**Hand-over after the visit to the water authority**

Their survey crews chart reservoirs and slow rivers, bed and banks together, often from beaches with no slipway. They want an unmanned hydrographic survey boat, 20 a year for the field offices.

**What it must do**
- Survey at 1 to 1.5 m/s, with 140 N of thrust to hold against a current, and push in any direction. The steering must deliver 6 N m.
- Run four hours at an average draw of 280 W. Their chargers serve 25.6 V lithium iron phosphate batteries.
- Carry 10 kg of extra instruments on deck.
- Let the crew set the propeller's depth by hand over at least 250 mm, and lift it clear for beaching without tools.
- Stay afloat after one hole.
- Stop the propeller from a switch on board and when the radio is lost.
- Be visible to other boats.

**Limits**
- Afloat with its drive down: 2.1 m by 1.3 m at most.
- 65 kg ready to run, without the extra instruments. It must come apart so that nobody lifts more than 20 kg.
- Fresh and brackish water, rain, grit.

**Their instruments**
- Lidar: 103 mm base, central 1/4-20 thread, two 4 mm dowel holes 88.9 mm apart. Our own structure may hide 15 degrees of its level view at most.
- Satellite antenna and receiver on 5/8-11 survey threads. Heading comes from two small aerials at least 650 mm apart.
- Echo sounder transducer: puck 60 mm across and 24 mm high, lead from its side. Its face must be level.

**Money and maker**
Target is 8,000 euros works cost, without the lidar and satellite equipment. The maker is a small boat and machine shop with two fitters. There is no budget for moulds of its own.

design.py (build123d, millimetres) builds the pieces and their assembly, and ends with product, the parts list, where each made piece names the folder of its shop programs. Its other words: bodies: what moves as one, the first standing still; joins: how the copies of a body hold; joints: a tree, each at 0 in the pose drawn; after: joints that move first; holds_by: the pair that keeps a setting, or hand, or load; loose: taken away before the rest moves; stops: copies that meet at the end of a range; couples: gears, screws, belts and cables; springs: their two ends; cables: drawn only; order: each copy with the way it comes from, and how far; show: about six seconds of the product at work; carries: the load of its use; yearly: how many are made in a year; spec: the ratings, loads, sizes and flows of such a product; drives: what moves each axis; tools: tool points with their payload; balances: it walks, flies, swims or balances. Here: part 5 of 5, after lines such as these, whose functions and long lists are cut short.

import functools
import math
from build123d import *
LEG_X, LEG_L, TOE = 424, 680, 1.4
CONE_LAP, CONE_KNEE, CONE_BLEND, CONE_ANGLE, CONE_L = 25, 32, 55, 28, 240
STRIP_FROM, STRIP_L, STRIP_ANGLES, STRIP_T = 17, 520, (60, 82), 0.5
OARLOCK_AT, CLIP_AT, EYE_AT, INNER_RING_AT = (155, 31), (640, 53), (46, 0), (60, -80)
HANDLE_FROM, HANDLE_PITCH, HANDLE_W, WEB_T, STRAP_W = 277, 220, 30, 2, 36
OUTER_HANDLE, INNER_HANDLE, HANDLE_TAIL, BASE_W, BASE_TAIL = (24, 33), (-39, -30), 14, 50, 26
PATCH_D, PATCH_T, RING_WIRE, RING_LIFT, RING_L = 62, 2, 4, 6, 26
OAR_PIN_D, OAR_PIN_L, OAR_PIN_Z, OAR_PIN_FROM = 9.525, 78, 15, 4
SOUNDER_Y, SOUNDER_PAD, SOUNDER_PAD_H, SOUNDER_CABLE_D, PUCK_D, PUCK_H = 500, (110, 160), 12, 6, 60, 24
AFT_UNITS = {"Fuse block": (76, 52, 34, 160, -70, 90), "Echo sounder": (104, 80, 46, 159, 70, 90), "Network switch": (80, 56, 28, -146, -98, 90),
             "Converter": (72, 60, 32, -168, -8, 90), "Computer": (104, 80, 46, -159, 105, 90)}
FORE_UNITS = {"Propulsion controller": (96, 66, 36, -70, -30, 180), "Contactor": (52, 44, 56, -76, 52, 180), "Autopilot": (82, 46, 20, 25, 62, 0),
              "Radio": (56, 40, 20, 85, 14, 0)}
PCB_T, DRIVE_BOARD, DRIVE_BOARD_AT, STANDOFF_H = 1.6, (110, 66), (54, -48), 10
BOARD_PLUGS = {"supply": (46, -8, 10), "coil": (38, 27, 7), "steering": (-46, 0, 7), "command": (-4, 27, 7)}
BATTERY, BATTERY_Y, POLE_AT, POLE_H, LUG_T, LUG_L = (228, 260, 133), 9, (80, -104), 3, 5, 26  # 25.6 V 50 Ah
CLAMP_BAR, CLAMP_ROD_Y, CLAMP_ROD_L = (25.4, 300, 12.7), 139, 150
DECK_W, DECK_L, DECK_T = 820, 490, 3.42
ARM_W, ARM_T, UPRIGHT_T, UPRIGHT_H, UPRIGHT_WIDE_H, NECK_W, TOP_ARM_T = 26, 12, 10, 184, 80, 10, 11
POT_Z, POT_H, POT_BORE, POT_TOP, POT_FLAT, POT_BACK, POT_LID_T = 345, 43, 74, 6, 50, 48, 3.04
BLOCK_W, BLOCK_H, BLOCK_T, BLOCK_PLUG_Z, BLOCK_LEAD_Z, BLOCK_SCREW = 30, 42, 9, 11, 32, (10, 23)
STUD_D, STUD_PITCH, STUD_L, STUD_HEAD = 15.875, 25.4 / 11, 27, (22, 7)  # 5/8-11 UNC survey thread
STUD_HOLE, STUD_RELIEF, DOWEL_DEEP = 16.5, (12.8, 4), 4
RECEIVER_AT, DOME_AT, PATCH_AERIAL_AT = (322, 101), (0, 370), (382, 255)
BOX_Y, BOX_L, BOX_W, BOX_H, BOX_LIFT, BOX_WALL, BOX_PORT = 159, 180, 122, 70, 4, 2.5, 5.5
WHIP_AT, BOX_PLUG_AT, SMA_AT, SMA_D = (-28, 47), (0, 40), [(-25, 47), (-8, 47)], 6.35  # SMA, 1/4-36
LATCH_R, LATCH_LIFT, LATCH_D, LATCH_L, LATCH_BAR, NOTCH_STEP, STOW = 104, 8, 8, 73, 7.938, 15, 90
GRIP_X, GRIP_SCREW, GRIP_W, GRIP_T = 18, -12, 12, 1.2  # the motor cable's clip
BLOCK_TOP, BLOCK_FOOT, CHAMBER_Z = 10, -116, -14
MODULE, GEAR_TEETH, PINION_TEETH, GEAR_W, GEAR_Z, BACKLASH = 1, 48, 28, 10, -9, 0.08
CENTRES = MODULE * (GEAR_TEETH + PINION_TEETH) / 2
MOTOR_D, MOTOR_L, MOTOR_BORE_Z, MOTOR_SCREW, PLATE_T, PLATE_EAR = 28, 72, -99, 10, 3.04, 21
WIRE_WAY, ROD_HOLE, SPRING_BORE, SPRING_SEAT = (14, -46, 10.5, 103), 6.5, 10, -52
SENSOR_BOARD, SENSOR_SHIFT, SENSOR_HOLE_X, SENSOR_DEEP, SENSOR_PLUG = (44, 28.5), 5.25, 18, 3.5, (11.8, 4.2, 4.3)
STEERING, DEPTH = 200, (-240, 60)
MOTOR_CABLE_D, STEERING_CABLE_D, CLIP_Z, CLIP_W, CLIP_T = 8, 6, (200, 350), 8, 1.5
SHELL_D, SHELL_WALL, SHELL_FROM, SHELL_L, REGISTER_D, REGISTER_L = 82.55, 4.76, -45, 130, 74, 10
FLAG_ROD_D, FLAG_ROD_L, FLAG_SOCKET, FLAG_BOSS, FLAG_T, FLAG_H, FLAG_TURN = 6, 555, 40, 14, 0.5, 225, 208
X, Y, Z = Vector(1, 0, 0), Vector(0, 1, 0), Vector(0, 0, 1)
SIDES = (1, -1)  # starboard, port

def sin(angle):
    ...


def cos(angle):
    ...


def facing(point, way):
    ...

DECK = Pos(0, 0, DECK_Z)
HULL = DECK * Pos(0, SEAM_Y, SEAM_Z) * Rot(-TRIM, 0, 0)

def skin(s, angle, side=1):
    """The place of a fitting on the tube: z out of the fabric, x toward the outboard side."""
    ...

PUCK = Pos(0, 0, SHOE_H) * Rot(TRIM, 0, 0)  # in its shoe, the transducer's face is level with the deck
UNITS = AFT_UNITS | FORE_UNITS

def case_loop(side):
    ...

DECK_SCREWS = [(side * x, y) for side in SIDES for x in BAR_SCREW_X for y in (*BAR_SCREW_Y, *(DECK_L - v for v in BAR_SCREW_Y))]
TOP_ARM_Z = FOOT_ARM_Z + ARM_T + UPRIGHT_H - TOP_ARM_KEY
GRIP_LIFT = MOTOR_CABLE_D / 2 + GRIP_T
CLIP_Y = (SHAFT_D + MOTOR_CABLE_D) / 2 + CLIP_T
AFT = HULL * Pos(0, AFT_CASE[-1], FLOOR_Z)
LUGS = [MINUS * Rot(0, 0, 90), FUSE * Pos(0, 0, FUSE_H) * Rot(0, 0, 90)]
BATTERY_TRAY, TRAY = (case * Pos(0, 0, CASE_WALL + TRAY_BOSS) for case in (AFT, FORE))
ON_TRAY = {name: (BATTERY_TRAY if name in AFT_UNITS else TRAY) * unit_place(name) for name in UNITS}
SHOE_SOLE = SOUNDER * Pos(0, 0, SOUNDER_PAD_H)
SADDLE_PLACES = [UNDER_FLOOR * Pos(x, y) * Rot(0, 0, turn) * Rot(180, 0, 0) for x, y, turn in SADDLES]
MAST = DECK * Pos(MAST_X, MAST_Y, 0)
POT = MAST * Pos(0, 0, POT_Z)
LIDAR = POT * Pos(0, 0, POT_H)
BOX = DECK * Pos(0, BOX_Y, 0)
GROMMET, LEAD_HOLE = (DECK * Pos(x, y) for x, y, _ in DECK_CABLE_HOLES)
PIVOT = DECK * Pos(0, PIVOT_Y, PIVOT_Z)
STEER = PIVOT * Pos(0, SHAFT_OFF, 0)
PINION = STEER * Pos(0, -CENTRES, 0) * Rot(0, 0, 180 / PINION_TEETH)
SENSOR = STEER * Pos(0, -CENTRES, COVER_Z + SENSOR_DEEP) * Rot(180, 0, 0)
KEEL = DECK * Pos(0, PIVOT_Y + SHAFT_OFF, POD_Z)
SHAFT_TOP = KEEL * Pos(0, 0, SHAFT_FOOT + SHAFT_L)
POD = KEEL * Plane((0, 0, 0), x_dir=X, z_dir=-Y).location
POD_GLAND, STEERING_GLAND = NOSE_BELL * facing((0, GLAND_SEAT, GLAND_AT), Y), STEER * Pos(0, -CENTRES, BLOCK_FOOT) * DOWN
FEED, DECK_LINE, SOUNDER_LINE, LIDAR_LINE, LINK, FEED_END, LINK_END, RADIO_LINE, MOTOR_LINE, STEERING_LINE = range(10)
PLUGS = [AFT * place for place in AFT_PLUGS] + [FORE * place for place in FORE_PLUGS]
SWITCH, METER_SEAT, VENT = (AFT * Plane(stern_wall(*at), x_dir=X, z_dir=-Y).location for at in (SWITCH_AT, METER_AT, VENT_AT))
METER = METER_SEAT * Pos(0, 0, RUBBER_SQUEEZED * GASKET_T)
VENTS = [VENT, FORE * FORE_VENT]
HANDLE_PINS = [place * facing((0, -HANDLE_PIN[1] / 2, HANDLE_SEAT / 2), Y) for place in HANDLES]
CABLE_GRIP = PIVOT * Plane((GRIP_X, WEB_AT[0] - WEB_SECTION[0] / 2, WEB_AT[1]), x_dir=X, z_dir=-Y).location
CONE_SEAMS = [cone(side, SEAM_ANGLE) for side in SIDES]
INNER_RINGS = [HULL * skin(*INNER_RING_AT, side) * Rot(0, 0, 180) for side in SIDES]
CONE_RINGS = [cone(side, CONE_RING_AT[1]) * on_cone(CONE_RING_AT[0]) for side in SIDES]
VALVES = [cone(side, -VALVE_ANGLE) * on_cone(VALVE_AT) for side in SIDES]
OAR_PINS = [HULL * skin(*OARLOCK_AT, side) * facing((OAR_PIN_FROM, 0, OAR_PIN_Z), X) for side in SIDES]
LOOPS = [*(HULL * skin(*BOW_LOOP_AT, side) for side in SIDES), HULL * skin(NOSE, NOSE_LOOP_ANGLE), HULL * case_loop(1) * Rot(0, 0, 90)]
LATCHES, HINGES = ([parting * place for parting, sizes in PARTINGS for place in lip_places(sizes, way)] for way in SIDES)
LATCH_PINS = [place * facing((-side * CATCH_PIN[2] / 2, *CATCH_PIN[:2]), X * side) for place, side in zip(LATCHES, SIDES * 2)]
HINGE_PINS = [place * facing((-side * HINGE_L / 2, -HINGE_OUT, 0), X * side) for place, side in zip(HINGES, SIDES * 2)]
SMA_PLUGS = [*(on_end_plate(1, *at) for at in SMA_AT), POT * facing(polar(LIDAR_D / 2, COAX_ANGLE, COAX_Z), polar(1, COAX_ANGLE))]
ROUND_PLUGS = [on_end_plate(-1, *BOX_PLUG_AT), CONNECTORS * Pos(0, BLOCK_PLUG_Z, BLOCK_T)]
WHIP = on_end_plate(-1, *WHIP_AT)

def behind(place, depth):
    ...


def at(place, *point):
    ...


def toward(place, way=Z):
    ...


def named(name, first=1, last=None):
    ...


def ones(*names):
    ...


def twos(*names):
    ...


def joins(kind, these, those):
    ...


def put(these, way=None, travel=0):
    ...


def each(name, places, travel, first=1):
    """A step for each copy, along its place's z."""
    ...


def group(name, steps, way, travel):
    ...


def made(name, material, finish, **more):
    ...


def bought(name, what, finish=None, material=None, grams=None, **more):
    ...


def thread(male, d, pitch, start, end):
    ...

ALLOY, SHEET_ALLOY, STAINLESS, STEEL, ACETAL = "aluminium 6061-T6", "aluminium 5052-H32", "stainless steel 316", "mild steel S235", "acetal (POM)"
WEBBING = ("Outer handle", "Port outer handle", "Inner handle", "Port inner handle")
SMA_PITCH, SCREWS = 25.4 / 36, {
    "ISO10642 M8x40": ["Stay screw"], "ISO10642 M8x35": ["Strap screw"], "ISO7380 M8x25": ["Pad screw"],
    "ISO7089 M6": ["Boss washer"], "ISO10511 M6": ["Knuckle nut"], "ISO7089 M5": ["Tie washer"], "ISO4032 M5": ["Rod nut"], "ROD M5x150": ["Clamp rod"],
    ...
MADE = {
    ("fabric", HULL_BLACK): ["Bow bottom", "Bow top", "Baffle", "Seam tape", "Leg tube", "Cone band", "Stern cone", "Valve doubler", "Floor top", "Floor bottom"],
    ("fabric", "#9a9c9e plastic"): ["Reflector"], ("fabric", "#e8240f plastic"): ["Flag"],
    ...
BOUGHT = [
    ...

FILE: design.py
    bought("Tie bolt", "motor through-bolt M5 x 150 with hexagon socket", "stainless steel", STAINLESS, 25, threads=thread(True, 5, 0.8, -120, -150)),
    bought("Axle key", "parallel key DIN 6885 A 4 x 4 x 40", "stainless steel", STAINLESS, 5)]
PIECES = {name: entry for group in (*(made(name, *how) for how, names in MADE.items() for name in names),
                                    *(bought(name, what, "stainless steel", STAINLESS) for what, names in SCREWS.items() for name in names), *BOUGHT) for name, entry in group.items()}
PIECES["Antenna stud"]["threads"] = thread(True, STUD_D, STUD_PITCH, STUD_RELIEF[1], STUD_L)

BODIES = {
    "hull": ["Bow bottom-1"],
    "tilt block": [*ones("Steering block", "Cover gasket", "Steering cover", "Motor plate", "Pinion steady", "Steering motor", "Sensor board", "Steering gland", "Latch spring"),
                   *twos("Steering outer ring", "Sleeve seal", "Plate screw", "Motor screw", "Sensor screw", "Pivot screw", "Cover dowel"), *named("Cover screw", 1, 4)],
    "latch": ones("Latch pin", "Latch rod", "Latch horn", "Horn insert"),
    "pinion": ones("Steering motor shaft", "Pinion", "Sensor magnet"),
    "sleeve": ones("Steering sleeve", "Main gear", "Circlip", "Depth collar", "Key screw", "Depth knob", "Gear screw", "Gear key", "Depth key", "Index magnet", "Thrust washer")
    + twos("Steering inner ring"),
    "shaft and pod": [*ones("Shaft", "Flag plug", "Top bolt", "Wing nut", "Pod boss", "Boss bolt", "Boss nut", "Pod shell", "Skeg", "Nose bell", "Tail bell",
                            "Axle seal", "Brush card", "Pod gland", "Anode", "Anode bolt", "Anode nut"),
                      *twos("Cable clip", "Field magnet", "Bell seal", "Bearing outer ring", "Brush screw", "Tie seal", "Tie washer", "Tie bolt", "Boss washer")],
    "flag": ones("Flag rod", "Flag"),
    "propeller": [*ones("Motor axle", "Axle key", "Armature", "Shear pin", "Propeller", "Propeller washer", "Propeller nut"), *twos("Bearing inner ring")],
    "lidar rotor": ones("Lidar rotor")}

LEGS = twos("Leg tube")
CASES = ["Battery case-1"] * 2 + ["Electronics case-1"] * 2
LIDS = ["Battery lid-1"] * 2 + ["Electronics lid-1"] * 2
PATCHES = [*twos("Ring patch", "Cone patch"), *ones("Bow patch", "Port bow patch", "Nose patch", "Case patch", "Buckle patch")]
RINGS = named("D-ring", 1, 4) + named("Strap loop", 1, 4) + ones("Cam buckle")
BASES = ones(*(f"{name} base" for name in WEBBING))
INNER_TAPES, OUTER_TAPES = ones("Outboard inner tape", "Inboard inner tape"), ones("Outboard seam tape", "Bow seam tape")
JOINS = [
    # Each chamber is shut by a chain of laps: every tape is glued over the tape, band or rim that it meets.
    ["Bow top-1", "Bow bottom-1", "glue"],
    *(join for panel in ones("Bow top", "Bow bottom") for join in joins("glue", ones("Baffle") + twos("Seam tape") + LEGS + INNER_TAPES + OUTER_TAPES, panel)),
    *(join for tape in INNER_TAPES for join in joins("glue", ones("Baffle") + twos("Seam tape"), tape)),
    *(join for tape in OUTER_TAPES for join in joins("glue", LEGS, tape)),
    *joins("glue", twos("Seam tape", "Cone band"), twos("Leg inner tape") * 2), *joins("glue", twos("Cone band", "Cone cap"), twos("Cone inner tape") * 2),
    *(join for name in ("Seam tape", "Leg inner tape", "Cone band", "Reflector", "Ring patch", "Oarlock", "Oar clip", "Rope eye") for join in joins("glue", twos(name), LEGS)),
    *joins("glue", BASES + ones("Socket pad", "Port socket pad"), LEGS * 3), *joins("glue", BASES, "Bow top-1"), *joins("sew", ones(*WEBBING), BASES),
    *joins("glue", ["Socket pad-2", "Port socket pad-2", *ones("Case patch", "Buckle patch")], LEGS * 2),
    *joins("glue", LEGS + ones("Bow bottom", "Outboard seam tape"), "Rubbing strake-1"),
    *joins("glue", twos("Cone band", "Cone inner tape", "Cone seam tape", "Cone cap", "Valve doubler", "Cone patch"), twos("Stern cone") * 6),
    *joins("glue", twos("Valve") + ones("Floor valve"), twos("Valve doubler") + ones("Floor top")),  # each valve screws into its own ring nut behind the fabric
    *joins("glue", twos("Oar pin", "Oar pin cap", "Board stay"), twos("Oarlock", "Oar pin") + ones("Stay holder", "Port stay holder")),
    *joins("glue", ones("Bow patch", "Port bow patch", "Strap pad", "Stay holder", "Port stay holder"), "Bow top-1"),
    *joins("glue", ones("Bow strap", "Port bow strap", "Nose patch", "Strap pad"), "Bow bottom-1"),
    *joins("glue", ones("Floor rail", "Floor core", "Floor patch") + named("Case chock", 1, 4), "Floor top-1"),
    *joins("glue", ones("Floor rail", "Floor core", "Transducer pad") + twos("Tracking fin", "Cable saddle"), "Floor bottom-1"),
    *joins("glue", LEGS + ones("Bow bottom", "Floor rail"), "Floor hanger-1"), ["Transducer-1", "Transducer shoe-1", "glue"],
    *joins("tie", ones("Bow strap", "Port bow strap", "Case belt", "Case strap"), RINGS[4:6] + [RINGS[7], CASES[2]]),  # sewn eyes
    *joins("clamp", ones("Case belt", "Case strap"), twos("Cam buckle")), *joins("rests", CASES[1:3], "Floor top-1"),
    *joins("snap", named("Case latch", 1, 4), CASES), *joins("press", named("Case latch pin", 1, 4), LIDS), *joins("press", named("Hinge pin", 1, 4), CASES),
    *joins("press", named("Padlock protector", 1, 8), CASES[:2] + LIDS[:2] + CASES[2:] + LIDS[2:]),
    *joins("press", named("Standoff", 1, 4), "Tray-1"),
    *joins("press", ones("Battery seal", "Electronics seal"), CASES[1:3]),
    *joins("glue", ones("Voltmeter window", "Receiver dome"), ones("Voltmeter", "Receiver base")),  # each comes fitted to its unit
    ["Voltmeter gasket-1", "Voltmeter-1", "glue"], *joins("glue", twos("Battery pad"), "Battery-1"),  # the pads are stuck under the battery, and lift out with it
    *joins("glue", twos("Post foot", "Post head", "Mast plug"), twos("Post tube") * 2 + ["Mast-1"] * 2),
    *joins("glue", twos("Edge bar", "Patch aerial") + ones("Mast plate"), "Deck plate-1"), *joins("snap", ones("Grommet", "Small grommet"), "Deck plate-1"),
    *joins("press", twos("Lidar dowel"), "Sensor pot-1"), ["Lead sleeve-1", "Connector block-1", "press"],
    *joins("press", named("Mast dowel", 1, 4), sorted(twos("Mast plug") * 2)),
    # The knurled inserts are melted into the nylon
    *joins("press", twos("Foot insert", "Head insert") + ones("Horn insert"), twos("Support foot", "Support head") + ones("Latch horn")),
    *joins("press", twos("Handle pin"), twos("Clamp screw")),
    *joins("press", twos("Steering outer ring", "Sleeve seal"), ones("Steering block", "Steering cover") * 2),
    *joins("press", twos("Cover dowel"), "Steering block-1"),
    ["Pinion-1", "Steering motor shaft-1", "glue"],  # the flat drives; retaining compound takes up its play
    ["Circlip-1", "Steering sleeve-1", "snap"],
    ["Shaft-1", "Pod boss-1", "glue"],  # epoxy fills the socket's play; the fitted bolt clocks the pod and secures it
    ["Sensor magnet-1", "Pinion-1", "glue"], ["Index magnet-1", "Main gear-1", "glue"], ["Flag-1", "Flag rod-1", "glue"],
    *joins("weld", ones("Pod boss", "Skeg"), "Pod shell-1"), *joins("glue", twos("Field magnet"), "Pod shell-1"),
    ["Axle seal-1", "Tail bell-1", "press"],

    *joins("press", twos("Bearing inner ring") + ones("Shear pin"), "Motor axle-1"), ["Armature-1", "Motor axle-1", "glue"],
    *joins("tie", twos("Cable clip"), "Shaft-1")]

# ---------------------------------------------------------------- order of assembly
# Screws that have no lock nut go in with thread locker, the inertial unit's with sealant under their heads too, and the knobs and clamp screws with grease.
# The mast's plugs are glued in on a jig that keeps their dowels in line
HULL_UP, HULL_AHEAD = toward(HULL), toward(HULL, Y)
HULL_DOWN, HULL_AFT = toward(HULL, -Z), toward(HULL, -Y)
on_skin = lambda where: [HULL * skin(*where, side) for side in SIDES]

HULL_STEPS = [
    put(["Bow bottom-1"]), put(INNER_TAPES, HULL_UP, 320), put(["Baffle-1"], HULL_UP, 320), *each("Seam tape", CONE_SEAMS, 60), put(["Bow top-1"], HULL_UP, 200),
    *each("Leg tube", CONE_SEAMS, 80), *each("Leg inner tape", CONE_SEAMS, LEG_L + 20), *each("Cone band", CONE_SEAMS, 60),
    *(step for k, place in enumerate(CONE_SEAMS, 1) for step in group(f"cone {k}", [
        put([f"Stern cone-{k}"]), put([f"Cone inner tape-{k}"], toward(place, -Z), CONE_L), put([f"Cone seam tape-{k}"], toward(place, X), 100)], toward(place), 60)),
    *each("Cone cap", CONE_SEAMS, 60), *each("Valve doubler", VALVES, 30), *each("Valve", VALVES, 60),
    put(["Bow seam tape-1"], HULL_AFT, 1700), put(["Outboard seam tape-1"], HULL_AHEAD, 1450),
    put(["Rubbing strake-1"], HULL_AHEAD, 1450),
    *each("Reflector", on_skin((STRIP_FROM, sum(STRIP_ANGLES) / 2)), 60),
    *group("floor", [
        put(["Floor bottom-1"]), put(["Floor rail-1"], HULL_UP, 30), put(["Floor core-1"], HULL_UP, 120), put(["Floor top-1"], HULL_UP, 30), put(["Floor valve-1"], HULL_UP, 60),
        put(["Floor hanger-1"], HULL_AHEAD, 1000), put(named("Case chock", 1, 4), HULL_UP, 30), put(["Floor patch-1", "Cam buckle-2"], HULL_UP, 30),
        put(ones("Transducer pad") + twos("Tracking fin", "Cable saddle"), HULL_DOWN, 30)], HULL_DOWN, 220),
    *group("sounder", [put(["Transducer shoe-1"]), put(["Transducer-1"], toward(SHOE_SOLE * PUCK), 40)], HULL_DOWN, 60), put(twos("Shoe screw"), HULL_DOWN, 60),
    *(step for name, base, place in zip(WEBBING, BASES, on_skin((HANDLE_FROM, OUTER_HANDLE[0])) + on_skin((HANDLE_FROM, INNER_HANDLE[0])))
      for step in group(name.lower(), [put([base]), put(ones(name), toward(place), 40)], toward(place), 60)),
    *(put([patch, loop], toward(place), 40) for patch, loop, place in zip(PATCHES, RINGS, [*INNER_RINGS, *CONE_RINGS, *LOOPS, HULL * case_loop(-1)])),
    *each("Oarlock", on_skin(OARLOCK_AT), 60), *each("Oar pin", OAR_PINS, 60), *each("Oar pin cap", OAR_PINS, 30),
    *each("Oar clip", on_skin(CLIP_AT), 60), *each("Rope eye", on_skin(EYE_AT), 60),
    put(twos("Socket pad", "Port socket pad") + ones("Stay holder", "Port stay holder"), Z, 100),
    put(twos("Board stay"), Y, 120), put(["Motor board-1"], Y, 80), put(twos("Stay screw"), Y, 60),
    put(["Strap pad-1"], -Y, 60), put(["Board strap-1"], -Y, 240), put(twos("Strap screw"), Y, 60), put(["Pad screw-1"], -Y, 40),
    *({"put": [copy], "in_place": "threaded"} for copy in ones("Bow strap", "Port bow strap"))]


def lid_steps(name, k):
    """The lid goes on its hinges, and gets its latches; k counts the hinges of the cases before it."""
    two = slice(k, k + 2)
    return [put(ones(f"{name} seal"), HULL_UP, 100), put(ones(f"{name} lid"), HULL_UP, 100), put(named("Padlock protector", 2 * k + 3, 2 * k + 4), HULL_UP, 60),
            *each("Hinge pin", HINGE_PINS[two], 32, k + 1), *each("Case latch", [place * Rot(90, 0, 0) for place in LATCHES[two]], 20, k + 1),
            *each("Case latch pin", LATCH_PINS[two], 45, k + 1)]


PLUG_COPIES = ["Case plug-1", "Data plug-1", "Sounder plug-1", "Data plug-2", "Link plug-1", "Case plug-2", "Link plug-2", "Aerial plug-1", "Motor plug-1", "Steering plug-1"]


def wall_steps(k, first, last):
    """The k-th case gets its padlock protectors, its plugs and its vent."""
    plugs, vent = PLUGS[first:last + 1], VENTS[k - 1:k]
    return [put(named("Padlock protector", 4 * k - 3, 4 * k - 2), HULL_DOWN, 20), *each("Panel seal", plugs, 20, first + 1),
            *(put([copy], toward(place), 40) for copy, place in zip(PLUG_COPIES[first:], plugs)), *each("Plug nut", plugs, -30, first + 1),
            *each("Panel seal", vent, 20, len(PLUGS) + 1 + k), *each("Case vent", vent, 60, k), *each("Vent nut", vent, -30, k)]


BATTERY_STEPS = [
    put(["Battery case-1"]), *wall_steps(1, FEED, LINK), *each("Panel seal", [SWITCH], 20, len(PLUGS) + 1), put(ones("Main switch", "Switch knob"), HULL_AFT, 60),
    *each("Plug nut", [SWITCH], -50, len(PLUGS) + 1),
    *group("voltmeter", [put(ones("Voltmeter", "Voltmeter window")), put(["Voltmeter gasket-1"], HULL_AHEAD, 30)], HULL_AFT, 50),
    put(twos("Voltmeter screw"), HULL_AFT, 40), put(twos("Voltmeter nut"), HULL_AHEAD, 30),
    *group("battery tray", [put(["Battery tray-1"]), put(ones(*AFT_UNITS), HULL_UP, 70), put(named("Unit screw", 1, 2 * len(AFT_UNITS)), HULL_UP, 70),
                            put(twos("Clamp rod"), HULL_UP, 20), put(twos("Rod nut"), HULL_UP, CLAMP_ROD_L)], HULL_UP, 160),
    put(named("Tray screw", 1, 4), HULL_UP, 180), *group("battery", [put(["Battery-1"]), put(twos("Battery pad"), HULL_DOWN, 20)], HULL_UP, 180),
    put(["Battery clamp-1"], HULL_UP, 40), put(twos("Clamp nut"), HULL_UP, 30), put(ones("Fuse holder bar", "Fuse holder bush", "Fuse holder stud"), HULL_UP, 40),
    put(["Terminal fuse-1"], HULL_UP, 40), put(twos("Battery lug"), HULL_UP, 40), put(twos("Pole screw") + ones("Fuse nut"), HULL_UP, 40), *lid_steps("Battery", 0)]
ELECTRONICS_STEPS = [
    put(["Electronics case-1"]), *wall_steps(2, FEED_END, STEERING_LINE),
    *group("tray", [put(["Tray-1"]), put(named("Standoff", 1, 4), HULL_UP, 20), put(["Drive board-1"], HULL_UP, 20), put(named("Board screw", 1, 4), HULL_UP, 20),
                    put(ones(*FORE_UNITS), HULL_UP, 70), put(named("Unit screw", 2 * len(AFT_UNITS) + 1, 2 * len(UNITS)), HULL_UP, 70)], HULL_UP, 160),
    put(named("Tray screw", 5, 8), HULL_UP, 160), *lid_steps("Electronics", 2)]
# Both cases go aboard after the deck, shut and wired, as they do on the bank: with its belt let go and its plugs pulled, the aft one is drawn out astern from under the deck.
CASE_STEPS = [{"group": "battery case", "steps": BATTERY_STEPS}, {"put": ["@battery case"], "path": [[0, 0, 50], [0, -1000, 0]]},
              *group("electronics case", ELECTRONICS_STEPS, HULL_UP, 280), *({"put": [copy], "in_place": "threaded"} for copy in ones("Case belt", "Case strap"))]


def post_steps(k, bar):
    return group(f"post {k}", [put([f"Post foot-{k}"]), put([f"Post tube-{k}"], Z, 50), put([f"Post head-{k}"], Z, 50), put([bar], Z, 20), put([f"Post screw-{k}"], Z, 40)], Z, 100)


def support_steps(k, bar):
    out = X * SIDES[k - 1]
    return group(f"support {k}", [
        put([f"Support foot-{k}"]), put([f"Foot insert-{k}"], out, 30), put([f"Knuckle nut-{k}"], -out, 20), put([f"Support arm-{k}"], out, 40), put([f"Knuckle knob-{k}"], out, 40),
        put([f"Knuckle nut-{k + 2}"], -out, 20), put([f"Support head-{k}"], out, 40), put([f"Knuckle knob-{k + 2}"], out, 40),
        put([f"Head insert-{k}"], Z, 20), put([bar], Z, 20), put([f"Post screw-{k + 2}"], Z, 40)], Z, 100)


LIDAR_STEPS = [
    put(["Sensor pot-1"]), put(twos("Lidar dowel"), Z, 20), put(["Block gasket-1"], -Y, 20), put(["Connector block-1"], -Y, 20), put(twos("Block screw"), -Y, 30),
    put(["Round plug seal-2"], -Y, 20), put(["Round plug-2", "Lead sleeve-1"], -Y, 30), *each("SMA seal", SMA_PLUGS[2:], 20, 3), *each("SMA plug", SMA_PLUGS[2:], 20, 3),
    put(["Pot screw seal-1"], Z, 20), put(ones("Lidar base", "Lidar window", "Lidar cap", "Lidar rotor"), Z, 40), put(["Lidar screw-1"], -Z, 70),
    put(["Lidar lead-1"], -Y, 30), put(["Pot seal-1"], -Z, 20),
    *group("pot lid", [put(["Pot lid-1"]), put(["Inertial unit-1"], Z, 20), put(named("Lid screw", 7, 8), -Z, 20)], -Z, 40), put(named("Lid screw", 1, 6), -Z, 20)]
BOX_STEPS = [
    put(["Data box-1"]), put(["Logger-1"], X, BOX_L + 10), put(["Box gasket-1"], X, 20), put(["Box gasket-2"], -X, 20),
    *group("starboard end", [put(["Starboard end plate-1"]), put(twos("SMA seal"), X, 20), put(twos("SMA plug"), X, 30), put(twos("SMA nut"), -X, 20)], X, 30),
    *group("port end", [put(["Port end plate-1"]), put(["SMA seal-4", "Round plug seal-1"], -X, 20), put(ones("Whip aerial", "Round plug"), -X, 30),
                        put(["SMA nut-3", "Round plug nut-1"], X, 20)], -X, 30),
    put(named("End screw", 1, 4), X, 40), put(named("End screw", 5, 8), -X, 50)]
MAST_STEPS = [
    put(["Mast plug-1"]), put(["Mast-1"], Z, 50), put(["Mast plug-2"], Z, 50), put(twos("Mast dowel"), -Z, 20), put(named("Mast dowel", 3, 4), Z, 20),
    *group("bracket", [put(["Foot arm-1"]), put(["Upright-1"], Z, 20), put(twos("Upright screw"), -Z, 30)], Z, 30), put(["Foot arm screw-1"], Z, 220),
    put(["Top arm-1"], Z, 20), put(["Top arm screw-1"], Z, 30), put(["GNSS antenna-1"], Z, 30), put(["Antenna stud-1"], -Z, 40),
    put(["Yoke-1"], -Y, 100), put(twos("Yoke bolt"), Y, 40), *group("lidar", LIDAR_STEPS, -Y, 150), put(named("Yoke screw", 1, 4), X, 30), put(named("Yoke screw", 5, 8), -X, 30)]
DECK_STEPS = [
    *post_steps(1, "Side bar-1"), *post_steps(2, "Mirrored side bar-2"), *support_steps(1, "Mirrored side bar-1"), *support_steps(2, "Side bar-2"),
    put(["Lock screw-1", "Lock screw-3"], X, 60), put(["Lock screw-2", "Lock screw-4"], -X, 60),
    *group("deck", [
        put(["Deck plate-1"]), put(twos("Edge bar") + ones("Mast plate"), -Z, 20), put(ones("Grommet", "Small grommet", "Dome aerial") + twos("Patch aerial"), Z, 30),
        put(["Dome nut-1"], -Z, 30),
        *group("data box", BOX_STEPS, Z, 100), put(named("Box bolt", 1, 4), Z, 100), put(named("Box nut", 1, 4), -Z, 30)], Z, 100),
    put(named("Deck screw", 1, len(DECK_SCREWS)), Z, 250), put(["Receiver spacer-1"], Z, 250), put(ones("Receiver base", "Receiver dome"), Z, 250),
    {"put": ["Antenna stud-2"], "path": [[0, 0, -40], [0, -500, 0]]}, *group("mast", MAST_STEPS, Z, 250),
    *({"put": [copy], "path": [[0, 0, -40], [0, -500, 0]]} for copy in ones("Mast washer", "Mast screw"))]

# The bearings are pressed on by their inner rings. The rotor enters the brushes in plain view, and the shell goes over it afterwards, on a shim.
POD_STEPS = [
    put(["Nose bell-1"]), put(["Bell seal-1"], -Y, 20), put(["Pod gland-1"], Z, 20), put(["Brush card-1"], -Y, 20), put(twos("Brush screw"), -Y, 30),
    *group("rotor", [put(["Motor axle-1"]), put(["Axle key-1"], Z, 15), put(["Armature-1"], Y, 180), put(ones("Bearing outer ring", "Bearing inner ring"), Y, 20),
                     put(["Bearing outer ring-2", "Bearing inner ring-2"], -Y, 90)], -Y, 80),
    *group("shell", [put(["Pod shell-1"]), put(["Pod boss-1"], Z, 20), put(["Skeg-1"], -Z, 20), put(twos("Field magnet"), -Y, 110),
                     put(["Anode-1"], -X, 20), put(["Anode bolt-1"], -X, 30), put(["Anode nut-1"], X, 20)], -Y, 220),
    *group("tail", [put(["Tail bell-1"]), put(["Bell seal-2"], Y, 20), put(["Axle seal-1"], -Y, 20)], -Y, 110),
    put(twos("Tie seal"), -Y, 80), put(twos("Tie washer"), -Y, 80), put(twos("Tie bolt"), -Y, 220), put(["Shear pin-1"], X, 60), put(["Propeller-1"], -Y, 60),
    put(["Propeller washer-1"], -Y, 20), put(["Propeller nut-1"], -Y, 20), put(["Shaft-1"], Z, 50),
    put(["Boss washer-1"], X, 20), put(["Boss washer-2"], -X, 20), put(["Boss bolt-1"], -X, 70), put(["Boss nut-1"], X, 30),
    {"put": twos("Cable clip"), "in_place": "tied"}]
DRIVE_STEPS = [
    put(["Steering block-1"]), put(ones("Steering outer ring", "Steering inner ring"), -Z, 30), put(["Steering gland-1"], -Z, 20),
    *group("gearmotor", [put(ones("Steering motor", "Steering motor shaft")), put(["Motor plate-1"], Z, 30), put(twos("Motor screw"), Z, 30), put(["Pinion-1"], Z, 30),
                         put(["Sensor magnet-1"], Z, 10)], Z, 110),
    put(["Pinion steady-1"], Z, 40), put(twos("Plate screw"), Z, 40), put(twos("Cover dowel"), Z, 20),
    *group("sleeve", [put(["Steering sleeve-1"]), put(["Gear key-1"], X, 10), put(["Main gear-1"], Z, 70), put(["Gear screw-1"], Y, 20),
                      put(["Index magnet-1"], Z, 50)], Z, 140), put(["Cover gasket-1"], Z, 50),
    *group("cover", [put(["Steering cover-1"]), put(["Steering outer ring-2", "Steering inner ring-2"], Z, 30), put(["Sleeve seal-2"], Z, 15),
                     put(["Sensor board-1"], -Z, 15), put(twos("Sensor screw"), -Z, 15)], Z, 50),
    put(named("Cover screw", 1, 4), Z, 60), put(["Thrust washer-1"], Z, 30), put(["Circlip-1"], -Z, 20), put(["Sleeve seal-1"], -Z, 40),
    put(["Latch spring-1"], -Z, 90), put(["Latch pin-1"], -Z, 40), put(["Latch rod-1"], Z, 170),
    *group("horn", [put(["Latch horn-1"]), put(["Horn insert-1"], -Z, 15)], Z, 40),
    put(["Cheek-1"], X, 40), put(["Clamp web-1"], -X, 70), put(["Port cheek-1"], -X, 40),
    put(ones("Web screw", "Pivot screw"), X, 40), put(["Web screw-2", "Pivot screw-2"], -X, 40),
    *group("bridge", [put(["Clamp bridge-1"]), *(put([f"Clamp screw-{k}", f"Clamp pad-{k}"], Y, 90) for k in (1, 2))], -Z, 80), put(twos("Bridge screw"), -Y, 50),
    *group("pod", POD_STEPS, -Z, 560), put(["Depth key-1"], Y, 20), put(["Depth collar-1"], Z, 400), put(["Key screw-1"], X, 30), put(["Depth knob-1"], -X, 30),
    put(["Flag plug-1"], Z, 90), put(["Top bolt-1"], -X, 50), put(["Wing nut-1"], X, 30)]
ORDER = [*HULL_STEPS, *DECK_STEPS, *CASE_STEPS, {"group": "drive", "steps": DRIVE_STEPS}, {"put": ["@drive"], "path": [[0, 0, 85], [0, 400, 0]]},
         put(twos("Safety screw"), -Y, 40), put(twos("Clamp handle"), -Y, 30), *each("Handle pin", HANDLE_PINS, 26), put(["Cable grip-1"], -Y, 12), put(["Grip screw-1"], -Y, 80),
         *group("flag", [put(["Flag rod-1"]), put(["Flag-1"], Z, FLAG_H + 10)], Z, FLAG_SOCKET + 10)]

# ---------------------------------------------------------------- cables
def spots(place, *points, body="hull"):
    """Points of a cable's way, counted from a place; three more numbers give the way it runs there."""
    return [[body, at(place, *p[:3]), toward(place, Vector(*p[3:]).normalized()) if p[3:] else None] for p in points]


def leaves(place, body="hull"):
    return spots(place, (0, 0, 0, 0, 0, 1), body=body)


def enters(place, body="hull"):
    return spots(place, (0, 0, 0, 0, 0, -1), body=body)


def cable(d, finish, *stretches):
    through = [spot for stretch in stretches for spot in stretch]
    for before, here, after in zip(through, through[1:], through[2:]):
        a, b, c = (Vector(spot[1]) for spot in (before, here, after))
        here[2] = here[2] or list(((b - a).normalized() + (c - b).normalized()).normalized())
    return {"d": d, "finish": finish, "through": through}


def lead(d, finish, start, end, reach, end_reach=None, body="hull"):
    """A lead that arches from one terminal to another"""
    line = Edge.make_bezier(at(start), at(start, 0, 0, reach), at(end, 0, 0, end_reach or reach), at(end))
    return {"d": d, "finish": finish, "through": [[body, list(line @ (k / 6)), list(line % (k / 6))] for k in range(7)]}


def outlet(k):
    return PLUGS[k] * Pos(0, 0, 12) * Rot(45, 0, 0) * Pos(0, 0, 32)


def inlet(k, x=0, y=0):
    return behind(PLUGS[k] * Pos(x, y), 16)


def terminal(unit, k, shift=0):
    length, width, height = UNITS[unit][:3]
    return ON_TRAY[unit] * Pos(k * length / 3.5 + shift, 8 - width / 2, height)


def board_terminal(name):
    return TRAY * Pos(*DRIVE_BOARD_AT, STANDOFF_H + PCB_T) * Pos(*BOARD_PLUGS[name])


def stern_loop(side):
    """Half a turn astern of the case, in a plane that falls aft."""
    return spots(AFT * Pos(side * 216, -248, 0) * Rot(42, 0, 0), *((-side * 31 * cos(a), -31 * sin(a), 0, side * sin(a), -cos(a), 0) for a in range(0, 181, 45)))


def round_battery(z):
    """From the starboard side of the battery round its forward end, so that it lifts out freely."""
    return spots(AFT, (120, 132, z, 0, 1, 0), (92, 160, z, -1, 0, 0), (-92, 160, z, -1, 0, 0), (-120, 132, z, 0, -1, 0))


def saddle(k):
    return spots(SADDLE_PLACES[k] * Pos(0, 0, PATCH_T + SOUNDER_CABLE_D / 2 + 0.5), (0, -8, 0, 0, 1, 0), (0, 8, 0, 0, 1, 0))


def lug_end(k):
    return LUGS[k] * facing((-LUG_L, 0, LUG_T / 2), -X)


def tip(place, z):
    return place * Pos(0, 0, z)


PALE, DARK, RED, BLUE, GREY = "#cfcabb plastic", "black rubber", "red plastic", "blue plastic", "grey plastic"
POD_BODY, BLOCK_BODY = "shaft and pod", "tilt block"
CORE_D = 3.6  # 4 mm2, thin-walled

# Rails
#   25.6 V, 30 A   in the aft case: battery, fuse holder's bar, terminal fuse, lug on the insulated stud, main switch (the stop: it cuts every drive), fuse block
#   25.6 V, 25 A   fuse block, pale starboard cable (2 x 4 mm2) to the forward case, contactor, propulsion controller, black motor cable (2 x 2.5 mm2), brushes of
#                  the pod motor: 16 A at its rated torque, 18 A and 1400 rpm at full throttle with the boat held, and 20 A, the controller's limit, with the propeller fouled
#   25.6 V, 7.5 A  fuse block, converter and voltmeter
#   12 V, 10 A     converter, by a fused outlet each (5.8 A together): computer, echo sounder, network switch; the logger through the pale port cable;
#                  the inertial unit and the lidar with its own motor driver through the black mast cable; and through the link cable the drive board, whose DRV8871 (3.6 A)
#                  feeds the steering motor (limited to 1.7 A) through the steering cable, and whose transistor holds the contactor's coil (0.4 A),
#                  which drops on a stop command or when the radio is lost
#   5 V, 3 A       converter, link cable: autopilot and radio; the drive board's own 3.3 V feeds the steering sensor and the index switch through the steering cable
# Signals: the autopilot commands the propulsion controller and the drive board; the transducer's cable reaches the echo sounder,
# the dome aerial's the radio, the mast antenna's the inertial unit, and the patch aerials' and the whip's the logger. The network switch carries
# data only: the logger's, with the heading that it finds between the two patch aerials, goes through the computer and the link cable to the autopilot.
# The GNSS receiver on the deck runs on its own cell and talks by radio, so no cable reaches it.
CABLES = [
    cable(9, PALE, leaves(outlet(FEED)), stern_loop(1), spots(AFT, (246, -214, 48), (246, -180, 110), (244, -132, 146), (243, 0, 150), (246, 130, 128), (240, 228, 84)),
          enters(outlet(FEED_END))),
    cable(7, DARK, leaves(outlet(LINK)), spots(AFT, (-264, 184, 100), (-246, 238, 78)), enters(outlet(LINK_END))),
    cable(8, PALE, leaves(outlet(DECK_LINE)), stern_loop(-1),
          spots(AFT, (-244, -195, 22), (-242, -110, 28), (-236, -36, 36), (-229, 2, 66), (-234, 10, 104), (-262, 2, 136),
                (-292, -22, 176), (-282, -70, 222), (-246, -130, 268), (-200, -200, 292)),
          spots(GROMMET, (3.6, 0, -12, 0, 0, 1), (3.6, 0, 6, 0, 0, 1), (18, 2, 34)), enters(tip(ROUND_PLUGS[0], 32))),
    cable(5, DARK, leaves(tip(ROUND_PLUGS[1], 32)), spots(DECK, (-322, -26, 338), (-302, -17, 298), (-284, 2, 246), (-254, 35, 178), (-227, 64, 121), (-196, 124, 50)),
          spots(GROMMET, (-4.4, 0, 6, 0, 0, -1), (-4.4, 0, -14, 0, 0, -1)), spots(AFT, (-215, -175, 306), (-262, -30, 268), (-286, 36, 205), (-283, 30, 148), (-270, -2, 115)),
          enters(outlet(LIDAR_LINE))),
    cable(5, DARK, leaves(behind(DECK * Pos(*DOME_AT), 16)),
          spots(AFT, (-30, -44, 322), (-160, -80, 312), (-250, -30, 262), (-276, 44, 200), (-268, 116, 140), (-256, 240, 108), (-222, 340, 104)), enters(outlet(RADIO_LINE))),
    cable(SOUNDER_CABLE_D, DARK, leaves(SHOE_SOLE * PUCK * facing((PUCK_D / 2, 0, 8 - PUCK_H), X)), spots(HULL, (52, 494, -136), (68, 462, -134)), saddle(0),
          spots(HULL, (74, 318, -115)), saddle(1), spots(HULL, (190, 262, -116), (236, 222, -96), (252, 222, -52), (250, 256, -24), (240, 320, -8), (230, 420, 10), (254, 442, 30)),
          enters(outlet(SOUNDER_LINE))),
    cable(MOTOR_CABLE_D, DARK, leaves(outlet(MOTOR_LINE)), spots(HULL, (84, 1056, 96), (62, 1084, 150)),
          spots(DECK, (42, 1040, -178), (16, 1088, -138)), spots(CABLE_GRIP, (0, -GRIP_W, GRIP_LIFT, 0, 1, 0), (0, GRIP_W, GRIP_LIFT, 0, 1, 0)),
          # From this grip to the shaft's upper clip the cable is long enough to steer, stow and lower, and too short to reach the propeller.
          spots(DECK, (-2, 1104, -20), (-64, 1098, -1), (-120, 1124, -12), (-152, 1180, -36), (-186, 1260, -67), (-194, 1322, -100), (-148, 1366, -160)),
          spots(KEEL, (-84, 54, 458), (-18, 30, 404), (0, CLIP_Y, CLIP_Z[1] + CLIP_W + 6, 0, 0, -1), (0, CLIP_Y, CLIP_Z[0] - 6, 0, 0, -1), body=POD_BODY),
          spots(POD_GLAND, (0, 0, 40, 0, 0, -1), (0, 0, -8, 0, 0, -1), body=POD_BODY)),
    cable(STEERING_CABLE_D, DARK, leaves(outlet(STEERING_LINE)), spots(HULL, (-80, 1056, 94), (-52, 1096, 132), (-38, 1130, 168)),
          spots(DECK, (-29, 1105, -170), (-28, 1165, -162), (-32, 1222, -180), (-62, 1272, -210), (-100, 1308, -268), (-92, 1318, -298), (-60, 1320, -318),
                (-24, 1315, -288), (-14, 1296, -236)),  # the loop that stowing takes up
          spots(STEERING_GLAND, (0, 0, 26, 0, 0, -1), (0, 0, -8, 0, 0, -1), body=BLOCK_BODY)),
    *(cable(2.5, DARK, leaves(tip(SMA_PLUGS[k], 22)), spots(DECK, *loop), spots(LEAD_HOLE, (0, -1.6 * side, 4, 0, 0, -1), (0, -1.6 * side, -8, 0, 0, -1), (22 * side, 8, -26)),
            spots(DECK * Pos(side * PATCH_AERIAL_AT[0], PATCH_AERIAL_AT[1]), (-60 * side, -15, -24), (26 * side, 0, -17, side, 0, 0), (38 * side, 0, -6, 0, 0, 1), (25 * side, 0, 5, -side, 0, 0)))
      for k, (side, loop) in enumerate(zip(SIDES, ([(160, 130, 52), (204, 140, 46), (200, 154, 26), (170, 158, 20)], [(140, 156, 52), (166, 176, 54), (174, 180, 34), (161, 166, 18)])))),
    cable(2.5, "#8a6a4a plastic", spots(MAST, (-8, 48, TOP_ARM_Z + TOP_ARM_T + 13, 0, 1, 0), (-19, 62, 508), (-24, 66, 470), (-30, 62, 412), (-54, 42, 394), (-67, 0, 392),
                                        (-72, -45, 384), (-62, -68, 370)), enters(tip(SMA_PLUGS[2], 22))),
    *(cable(1.5, DARK, spots(place, (OAR_PIN_FROM + OAR_PIN_L - 3, 0, OAR_PIN_Z - 10, 0, 0, -1), (75, 0, -11), (63, 0, -12), (44, 0, 2), (29, 0, OAR_PIN_Z - 7, -1, 0, 0.2)))
      for place in on_skin(OARLOCK_AT)),  # the cords that keep the oar pins' caps
    # in the pod, the steering block, the sensor pot and the data box
    *(lead(3, finish, behind(POD_GLAND * Pos(-1.6 * side, 0), 8), behind(POD * Pos(19 * side, 4, SHELL_FROM + REGISTER_L), 0), 17, 17, POD_BODY) for side, finish in zip(SIDES, (RED, DARK))),
    lead(3, RED, behind(STEERING_GLAND * Pos(-1.5, 0), 8), behind(STEER * Pos(-3, -CENTRES, CHAMBER_Z), MOTOR_L), 6, body=BLOCK_BODY),
    cable(2.4, GREY, spots(STEER, (1.6, -39, BLOCK_FOOT + 8, 0, 0, 1), (4.5, -40.6, -96), (12.5, -45, -90.5), (16.2, -47.2, -81, 0, 0, 1), (16.2, -47.2, 0, 0, 0, 1), (15.2, -45.8, 5.8), body=BLOCK_BODY),
          spots(SENSOR * Pos(0, 0, PCB_T) * Pos(*SENSOR_PLUG), (0, 0, 0, -0.8, -0.8, -0.7), body=BLOCK_BODY)),
    lead(4, DARK, behind(ROUND_PLUGS[1], BLOCK_T), POT * facing((0, -16, BLOCK_PLUG_Z), -Y), 10),
    lead(3, DARK, POT * facing((0, -POT_BORE / 2, BLOCK_LEAD_Z), Y), POT * Pos(0, -12, 20), 16, 9),  # the lidar lead's cores, out of their sheath
    lead(2, DARK, behind(SMA_PLUGS[2], 7), POT * facing((-18, -16, 15), -Y), 8),
    lead(4, GREY, behind(ROUND_PLUGS[0], 9), BOX * Pos(-62, 0, 22.6), 12, 10), lead(2, DARK, behind(WHIP, 7), BOX * Pos(-62, WHIP_AT[0], 22.6), 13),
    *(lead(2, DARK, behind(place, 7), BOX * Pos(62, y, 28), 12) for place, (y, _) in zip(SMA_PLUGS, SMA_AT)),
    # in the aft case
    cable(CORE_D, RED, leaves(lug_end(1)), spots(AFT, (108, -146, 154), (30, -156, 124), (-10, -144, 76), (-20, -138, 50)), enters(behind(SWITCH * Pos(4, 3), 30))),
    cable(CORE_D, DARK, leaves(lug_end(0)), spots(AFT, (-62, -150, 142), (20, -166, 136), (130, -156, 118), (172, -116, 98)), enters(terminal("Fuse block", -1, 4))),
    cable(CORE_D, RED, leaves(behind(SWITCH * Pos(-4, 3), 30)), spots(AFT, (-31, -134, 52), (-18, -142, 96), (40, -140, 102), (128, -132, 98), (168, -84, 88)), enters(terminal("Fuse block", 0, -4))),
    lead(CORE_D, RED, inlet(FEED, -3.5), terminal("Fuse block", 0, 4), 28, 90), lead(CORE_D, DARK, inlet(FEED, 3.5), terminal("Fuse block", -1, -4), 14, 60),
    cable(2.5, RED, leaves(behind(METER * Pos(0, 8), 20)), spots(AFT, (64, -148, 48), (124, -126, 66), (152, -70, 76)), enters(terminal("Fuse block", 1, -4))),
    cable(4, RED, leaves(terminal("Fuse block", 1, 4)), spots(AFT, (168, -28, 80), (132, 30, 80)), round_battery(80), spots(AFT, (-120, 56, 80)), enters(terminal("Converter", 1, 5))),
    cable(3, RED, leaves(terminal("Echo sounder", 0)), spots(AFT, (170, 78, 88)), round_battery(88), spots(AFT, (-120, 56, 88), (-134, 18, 84)), enters(terminal("Converter", 1))),
    cable(3, GREY, leaves(terminal("Echo sounder", 1)), spots(AFT, (168, 102, 96)), round_battery(96)[:3], spots(AFT, (-122, 150, 93)), enters(terminal("Computer", 1, 5))),
    lead(4, DARK, terminal("Echo sounder", -1), inlet(SOUNDER_LINE), 60, 60), lead(4, RED, terminal("Converter", 1, -5), terminal("Computer", -1, 5), 90),
    lead(3, RED, terminal("Converter", -1), terminal("Network switch", -1, 5), 53, 61), lead(3, RED, terminal("Converter", -1, -5), inlet(DECK_LINE, 3), 80, 40),
    lead(3, RED, terminal("Converter", -1, 5), inlet(LIDAR_LINE, -3), 40, 40), lead(4, RED, terminal("Converter", 0), inlet(LINK, -3), 90, 50),
    lead(3, GREY, terminal("Computer", 0), inlet(LINK, 3), 30, 40), lead(4, BLUE, terminal("Computer", -1, -5), terminal("Network switch", -1, -5), 100, 100),
    lead(5, BLUE, terminal("Network switch", 1), inlet(DECK_LINE, -3), 58, 18), lead(5, BLUE, terminal("Network switch", 0), inlet(LIDAR_LINE, 3), 55, 45),
    # in the forward case
    lead(CORE_D, RED, inlet(FEED_END, -3.5), terminal("Contactor", -1), 28, 50), lead(CORE_D, DARK, inlet(FEED_END, 3.5), terminal("Propulsion controller", 1), 40, 80),
    lead(CORE_D, RED, terminal("Contactor", 0), terminal("Propulsion controller", 0), 45, 65), lead(8, DARK, terminal("Propulsion controller", -1, 4), inlet(MOTOR_LINE), 93, 40),
    lead(3, RED, inlet(LINK_END, 3), board_terminal("supply"), 50, 80), lead(4, GREY, inlet(LINK_END, -3), terminal("Autopilot", 1, 5), 50, 50),
    lead(3, BLUE, board_terminal("coil"), terminal("Contactor", 1), 120, 58), lead(5, DARK, board_terminal("steering"), inlet(STEERING_LINE), 70, 50),
    lead(3, GREY, terminal("Autopilot", 0, 5), board_terminal("command"), 35, 45), lead(3, GREY, terminal("Autopilot", -1), terminal("Propulsion controller", -1, -8), 50),
    lead(3, GREY, terminal("Radio", -1), terminal("Autopilot", 1, -5), 35), lead(3, DARK, terminal("Radio", 1), inlet(RADIO_LINE), 25, 25)]

product = {
    "name": "Hydrographic survey boat", "yearly": 20, "pieces": PIECES, "bodies": BODIES, "joins": JOINS, "balances": True,
    "joints": [
        {"name": "stow", "type": "hinge", "on": "hull", "moves": "tilt block", "at": at(PIVOT), "axis": [1, 0, 0], "range": [0, STOW],
         "after": {"latch": LATCH_LIFT}, "holds_by": ["Latch pin-1", "Cheek-1"]},
        {"name": "latch", "type": "slide", "on": "tilt block", "moves": "latch", "at": at(PIVOT), "axis": [0, 0, 1], "range": [0, LATCH_LIFT]},
        # The range is the controller's. The pinion's sensor reads alike every 210 degrees, so at power-up the drive turns, by 105 degrees at most, to the
        # reading that +105 and -105 share: the index switch is on at the first and off at the second. The contactor stays open until the heading is known.
        {"name": "steering", "type": "hinge", "on": "tilt block", "moves": "sleeve", "at": at(STEER), "axis": [0, 0, 1], "range": [-STEERING, STEERING]},
        {"name": "pinion", "type": "hinge", "on": "tilt block", "moves": "pinion", "at": at(PINION), "axis": [0, 0, 1]},
        {"name": "depth", "type": "slide", "on": "sleeve", "moves": "shaft and pod", "at": at(STEER), "axis": [0, 0, 1], "range": list(DEPTH),
         "holds_by": ["Depth knob-1", "Shaft-1"]},
        {"name": "propeller", "type": "hinge", "on": "shaft and pod", "moves": "propeller", "at": at(POD), "axis": toward(POD)},
        # The flag is pulled out before the drive is stowed flat.
        {"name": "flag", "type": "slide", "on": "shaft and pod", "moves": "flag", "at": at(SHAFT_TOP), "axis": [0, 0, 1], "range": [0, FLAG_SOCKET + 10], "loose": True},
        {"name": "lidar", "type": "hinge", "on": "hull", "moves": "lidar rotor", "at": at(LIDAR), "axis": [0, 0, 1]}],
    "stops": [*({"joint": "stow", "at": end, "between": ["Latch pin-1", "Cheek-1"]} for end in (0, STOW)),
              {"joint": "latch", "at": 0, "between": ["Latch horn-1", "Steering cover-1"]}, {"joint": "latch", "at": LATCH_LIFT, "between": ["Latch pin-1", "Steering block-1"]},
              *({"joint": "depth", "at": end, "between": ["Depth key-1", "Shaft-1"]} for end in DEPTH)],
    "couples": [{"follows": "pinion", "drive": "steering", "ratio": -GEAR_TEETH / PINION_TEETH, "between": ["Pinion-1", "Main gear-1"]}],
    "springs": [{"copy": "Latch spring-1", "from": ["tilt block", at(PIVOT, 0, 0, SPRING_SEAT)], "to": ["latch", at(PIVOT, 0, 0, LATCH_D / 2 - LATCH_R)]}],
    "drives": [{"joint": "steering", "by": ones("Steering motor", "Steering motor shaft"), "rated": 6, "peak": 10, "speed": 57},
               {"joint": "propeller", "by": ones("Field magnet", "Armature"), "rated": 2, "peak": 2.5, "speed": 1400 * 6},
               {"joint": "lidar", "by": ones("Lidar base", "Lidar rotor"), "rated": 0.02, "peak": 0.05, "speed": 1200 * 6}],
    "tools": [{"on": "Deck plate-1", "at": at(DECK, 0, DECK_L / 2, 0), "payload_kg": 10}],
    "carries": [{"on": ["Deck plate-1"], "newtons": 100}],
    "cables": CABLES, "order": ORDER,
    "show": [{"move": {"propeller": 1080, "lidar": 1080}, "seconds": 0.8, "steady": True},
             {"move": {"steering": 110, "propeller": 2520, "lidar": 2520}, "seconds": 1.1, "steady": True},
             {"move": {"steering": -110, "propeller": 5040, "lidar": 5040}, "seconds": 1.9, "steady": True},
             {"move": {"steering": 0, "propeller": 6480, "lidar": 6480}, "seconds": 1.1, "steady": True},
             {"move": {"depth": DEPTH[1], "latch": LATCH_LIFT}, "seconds": 0.5}, {"move": {"stow": 4 * NOTCH_STEP}, "seconds": 1.1}, {"move": {"latch": 0}, "seconds": 0.3}],
    "spec": {"grams": 55000, "volts": 25.6, "watts": 280, "run_hours": 4,
             "loads": [{"on": "Propeller-1", "newtons": 140, "way": [0, 1, 0]}, {"joint": "steering", "newton_metres": 6}]}}
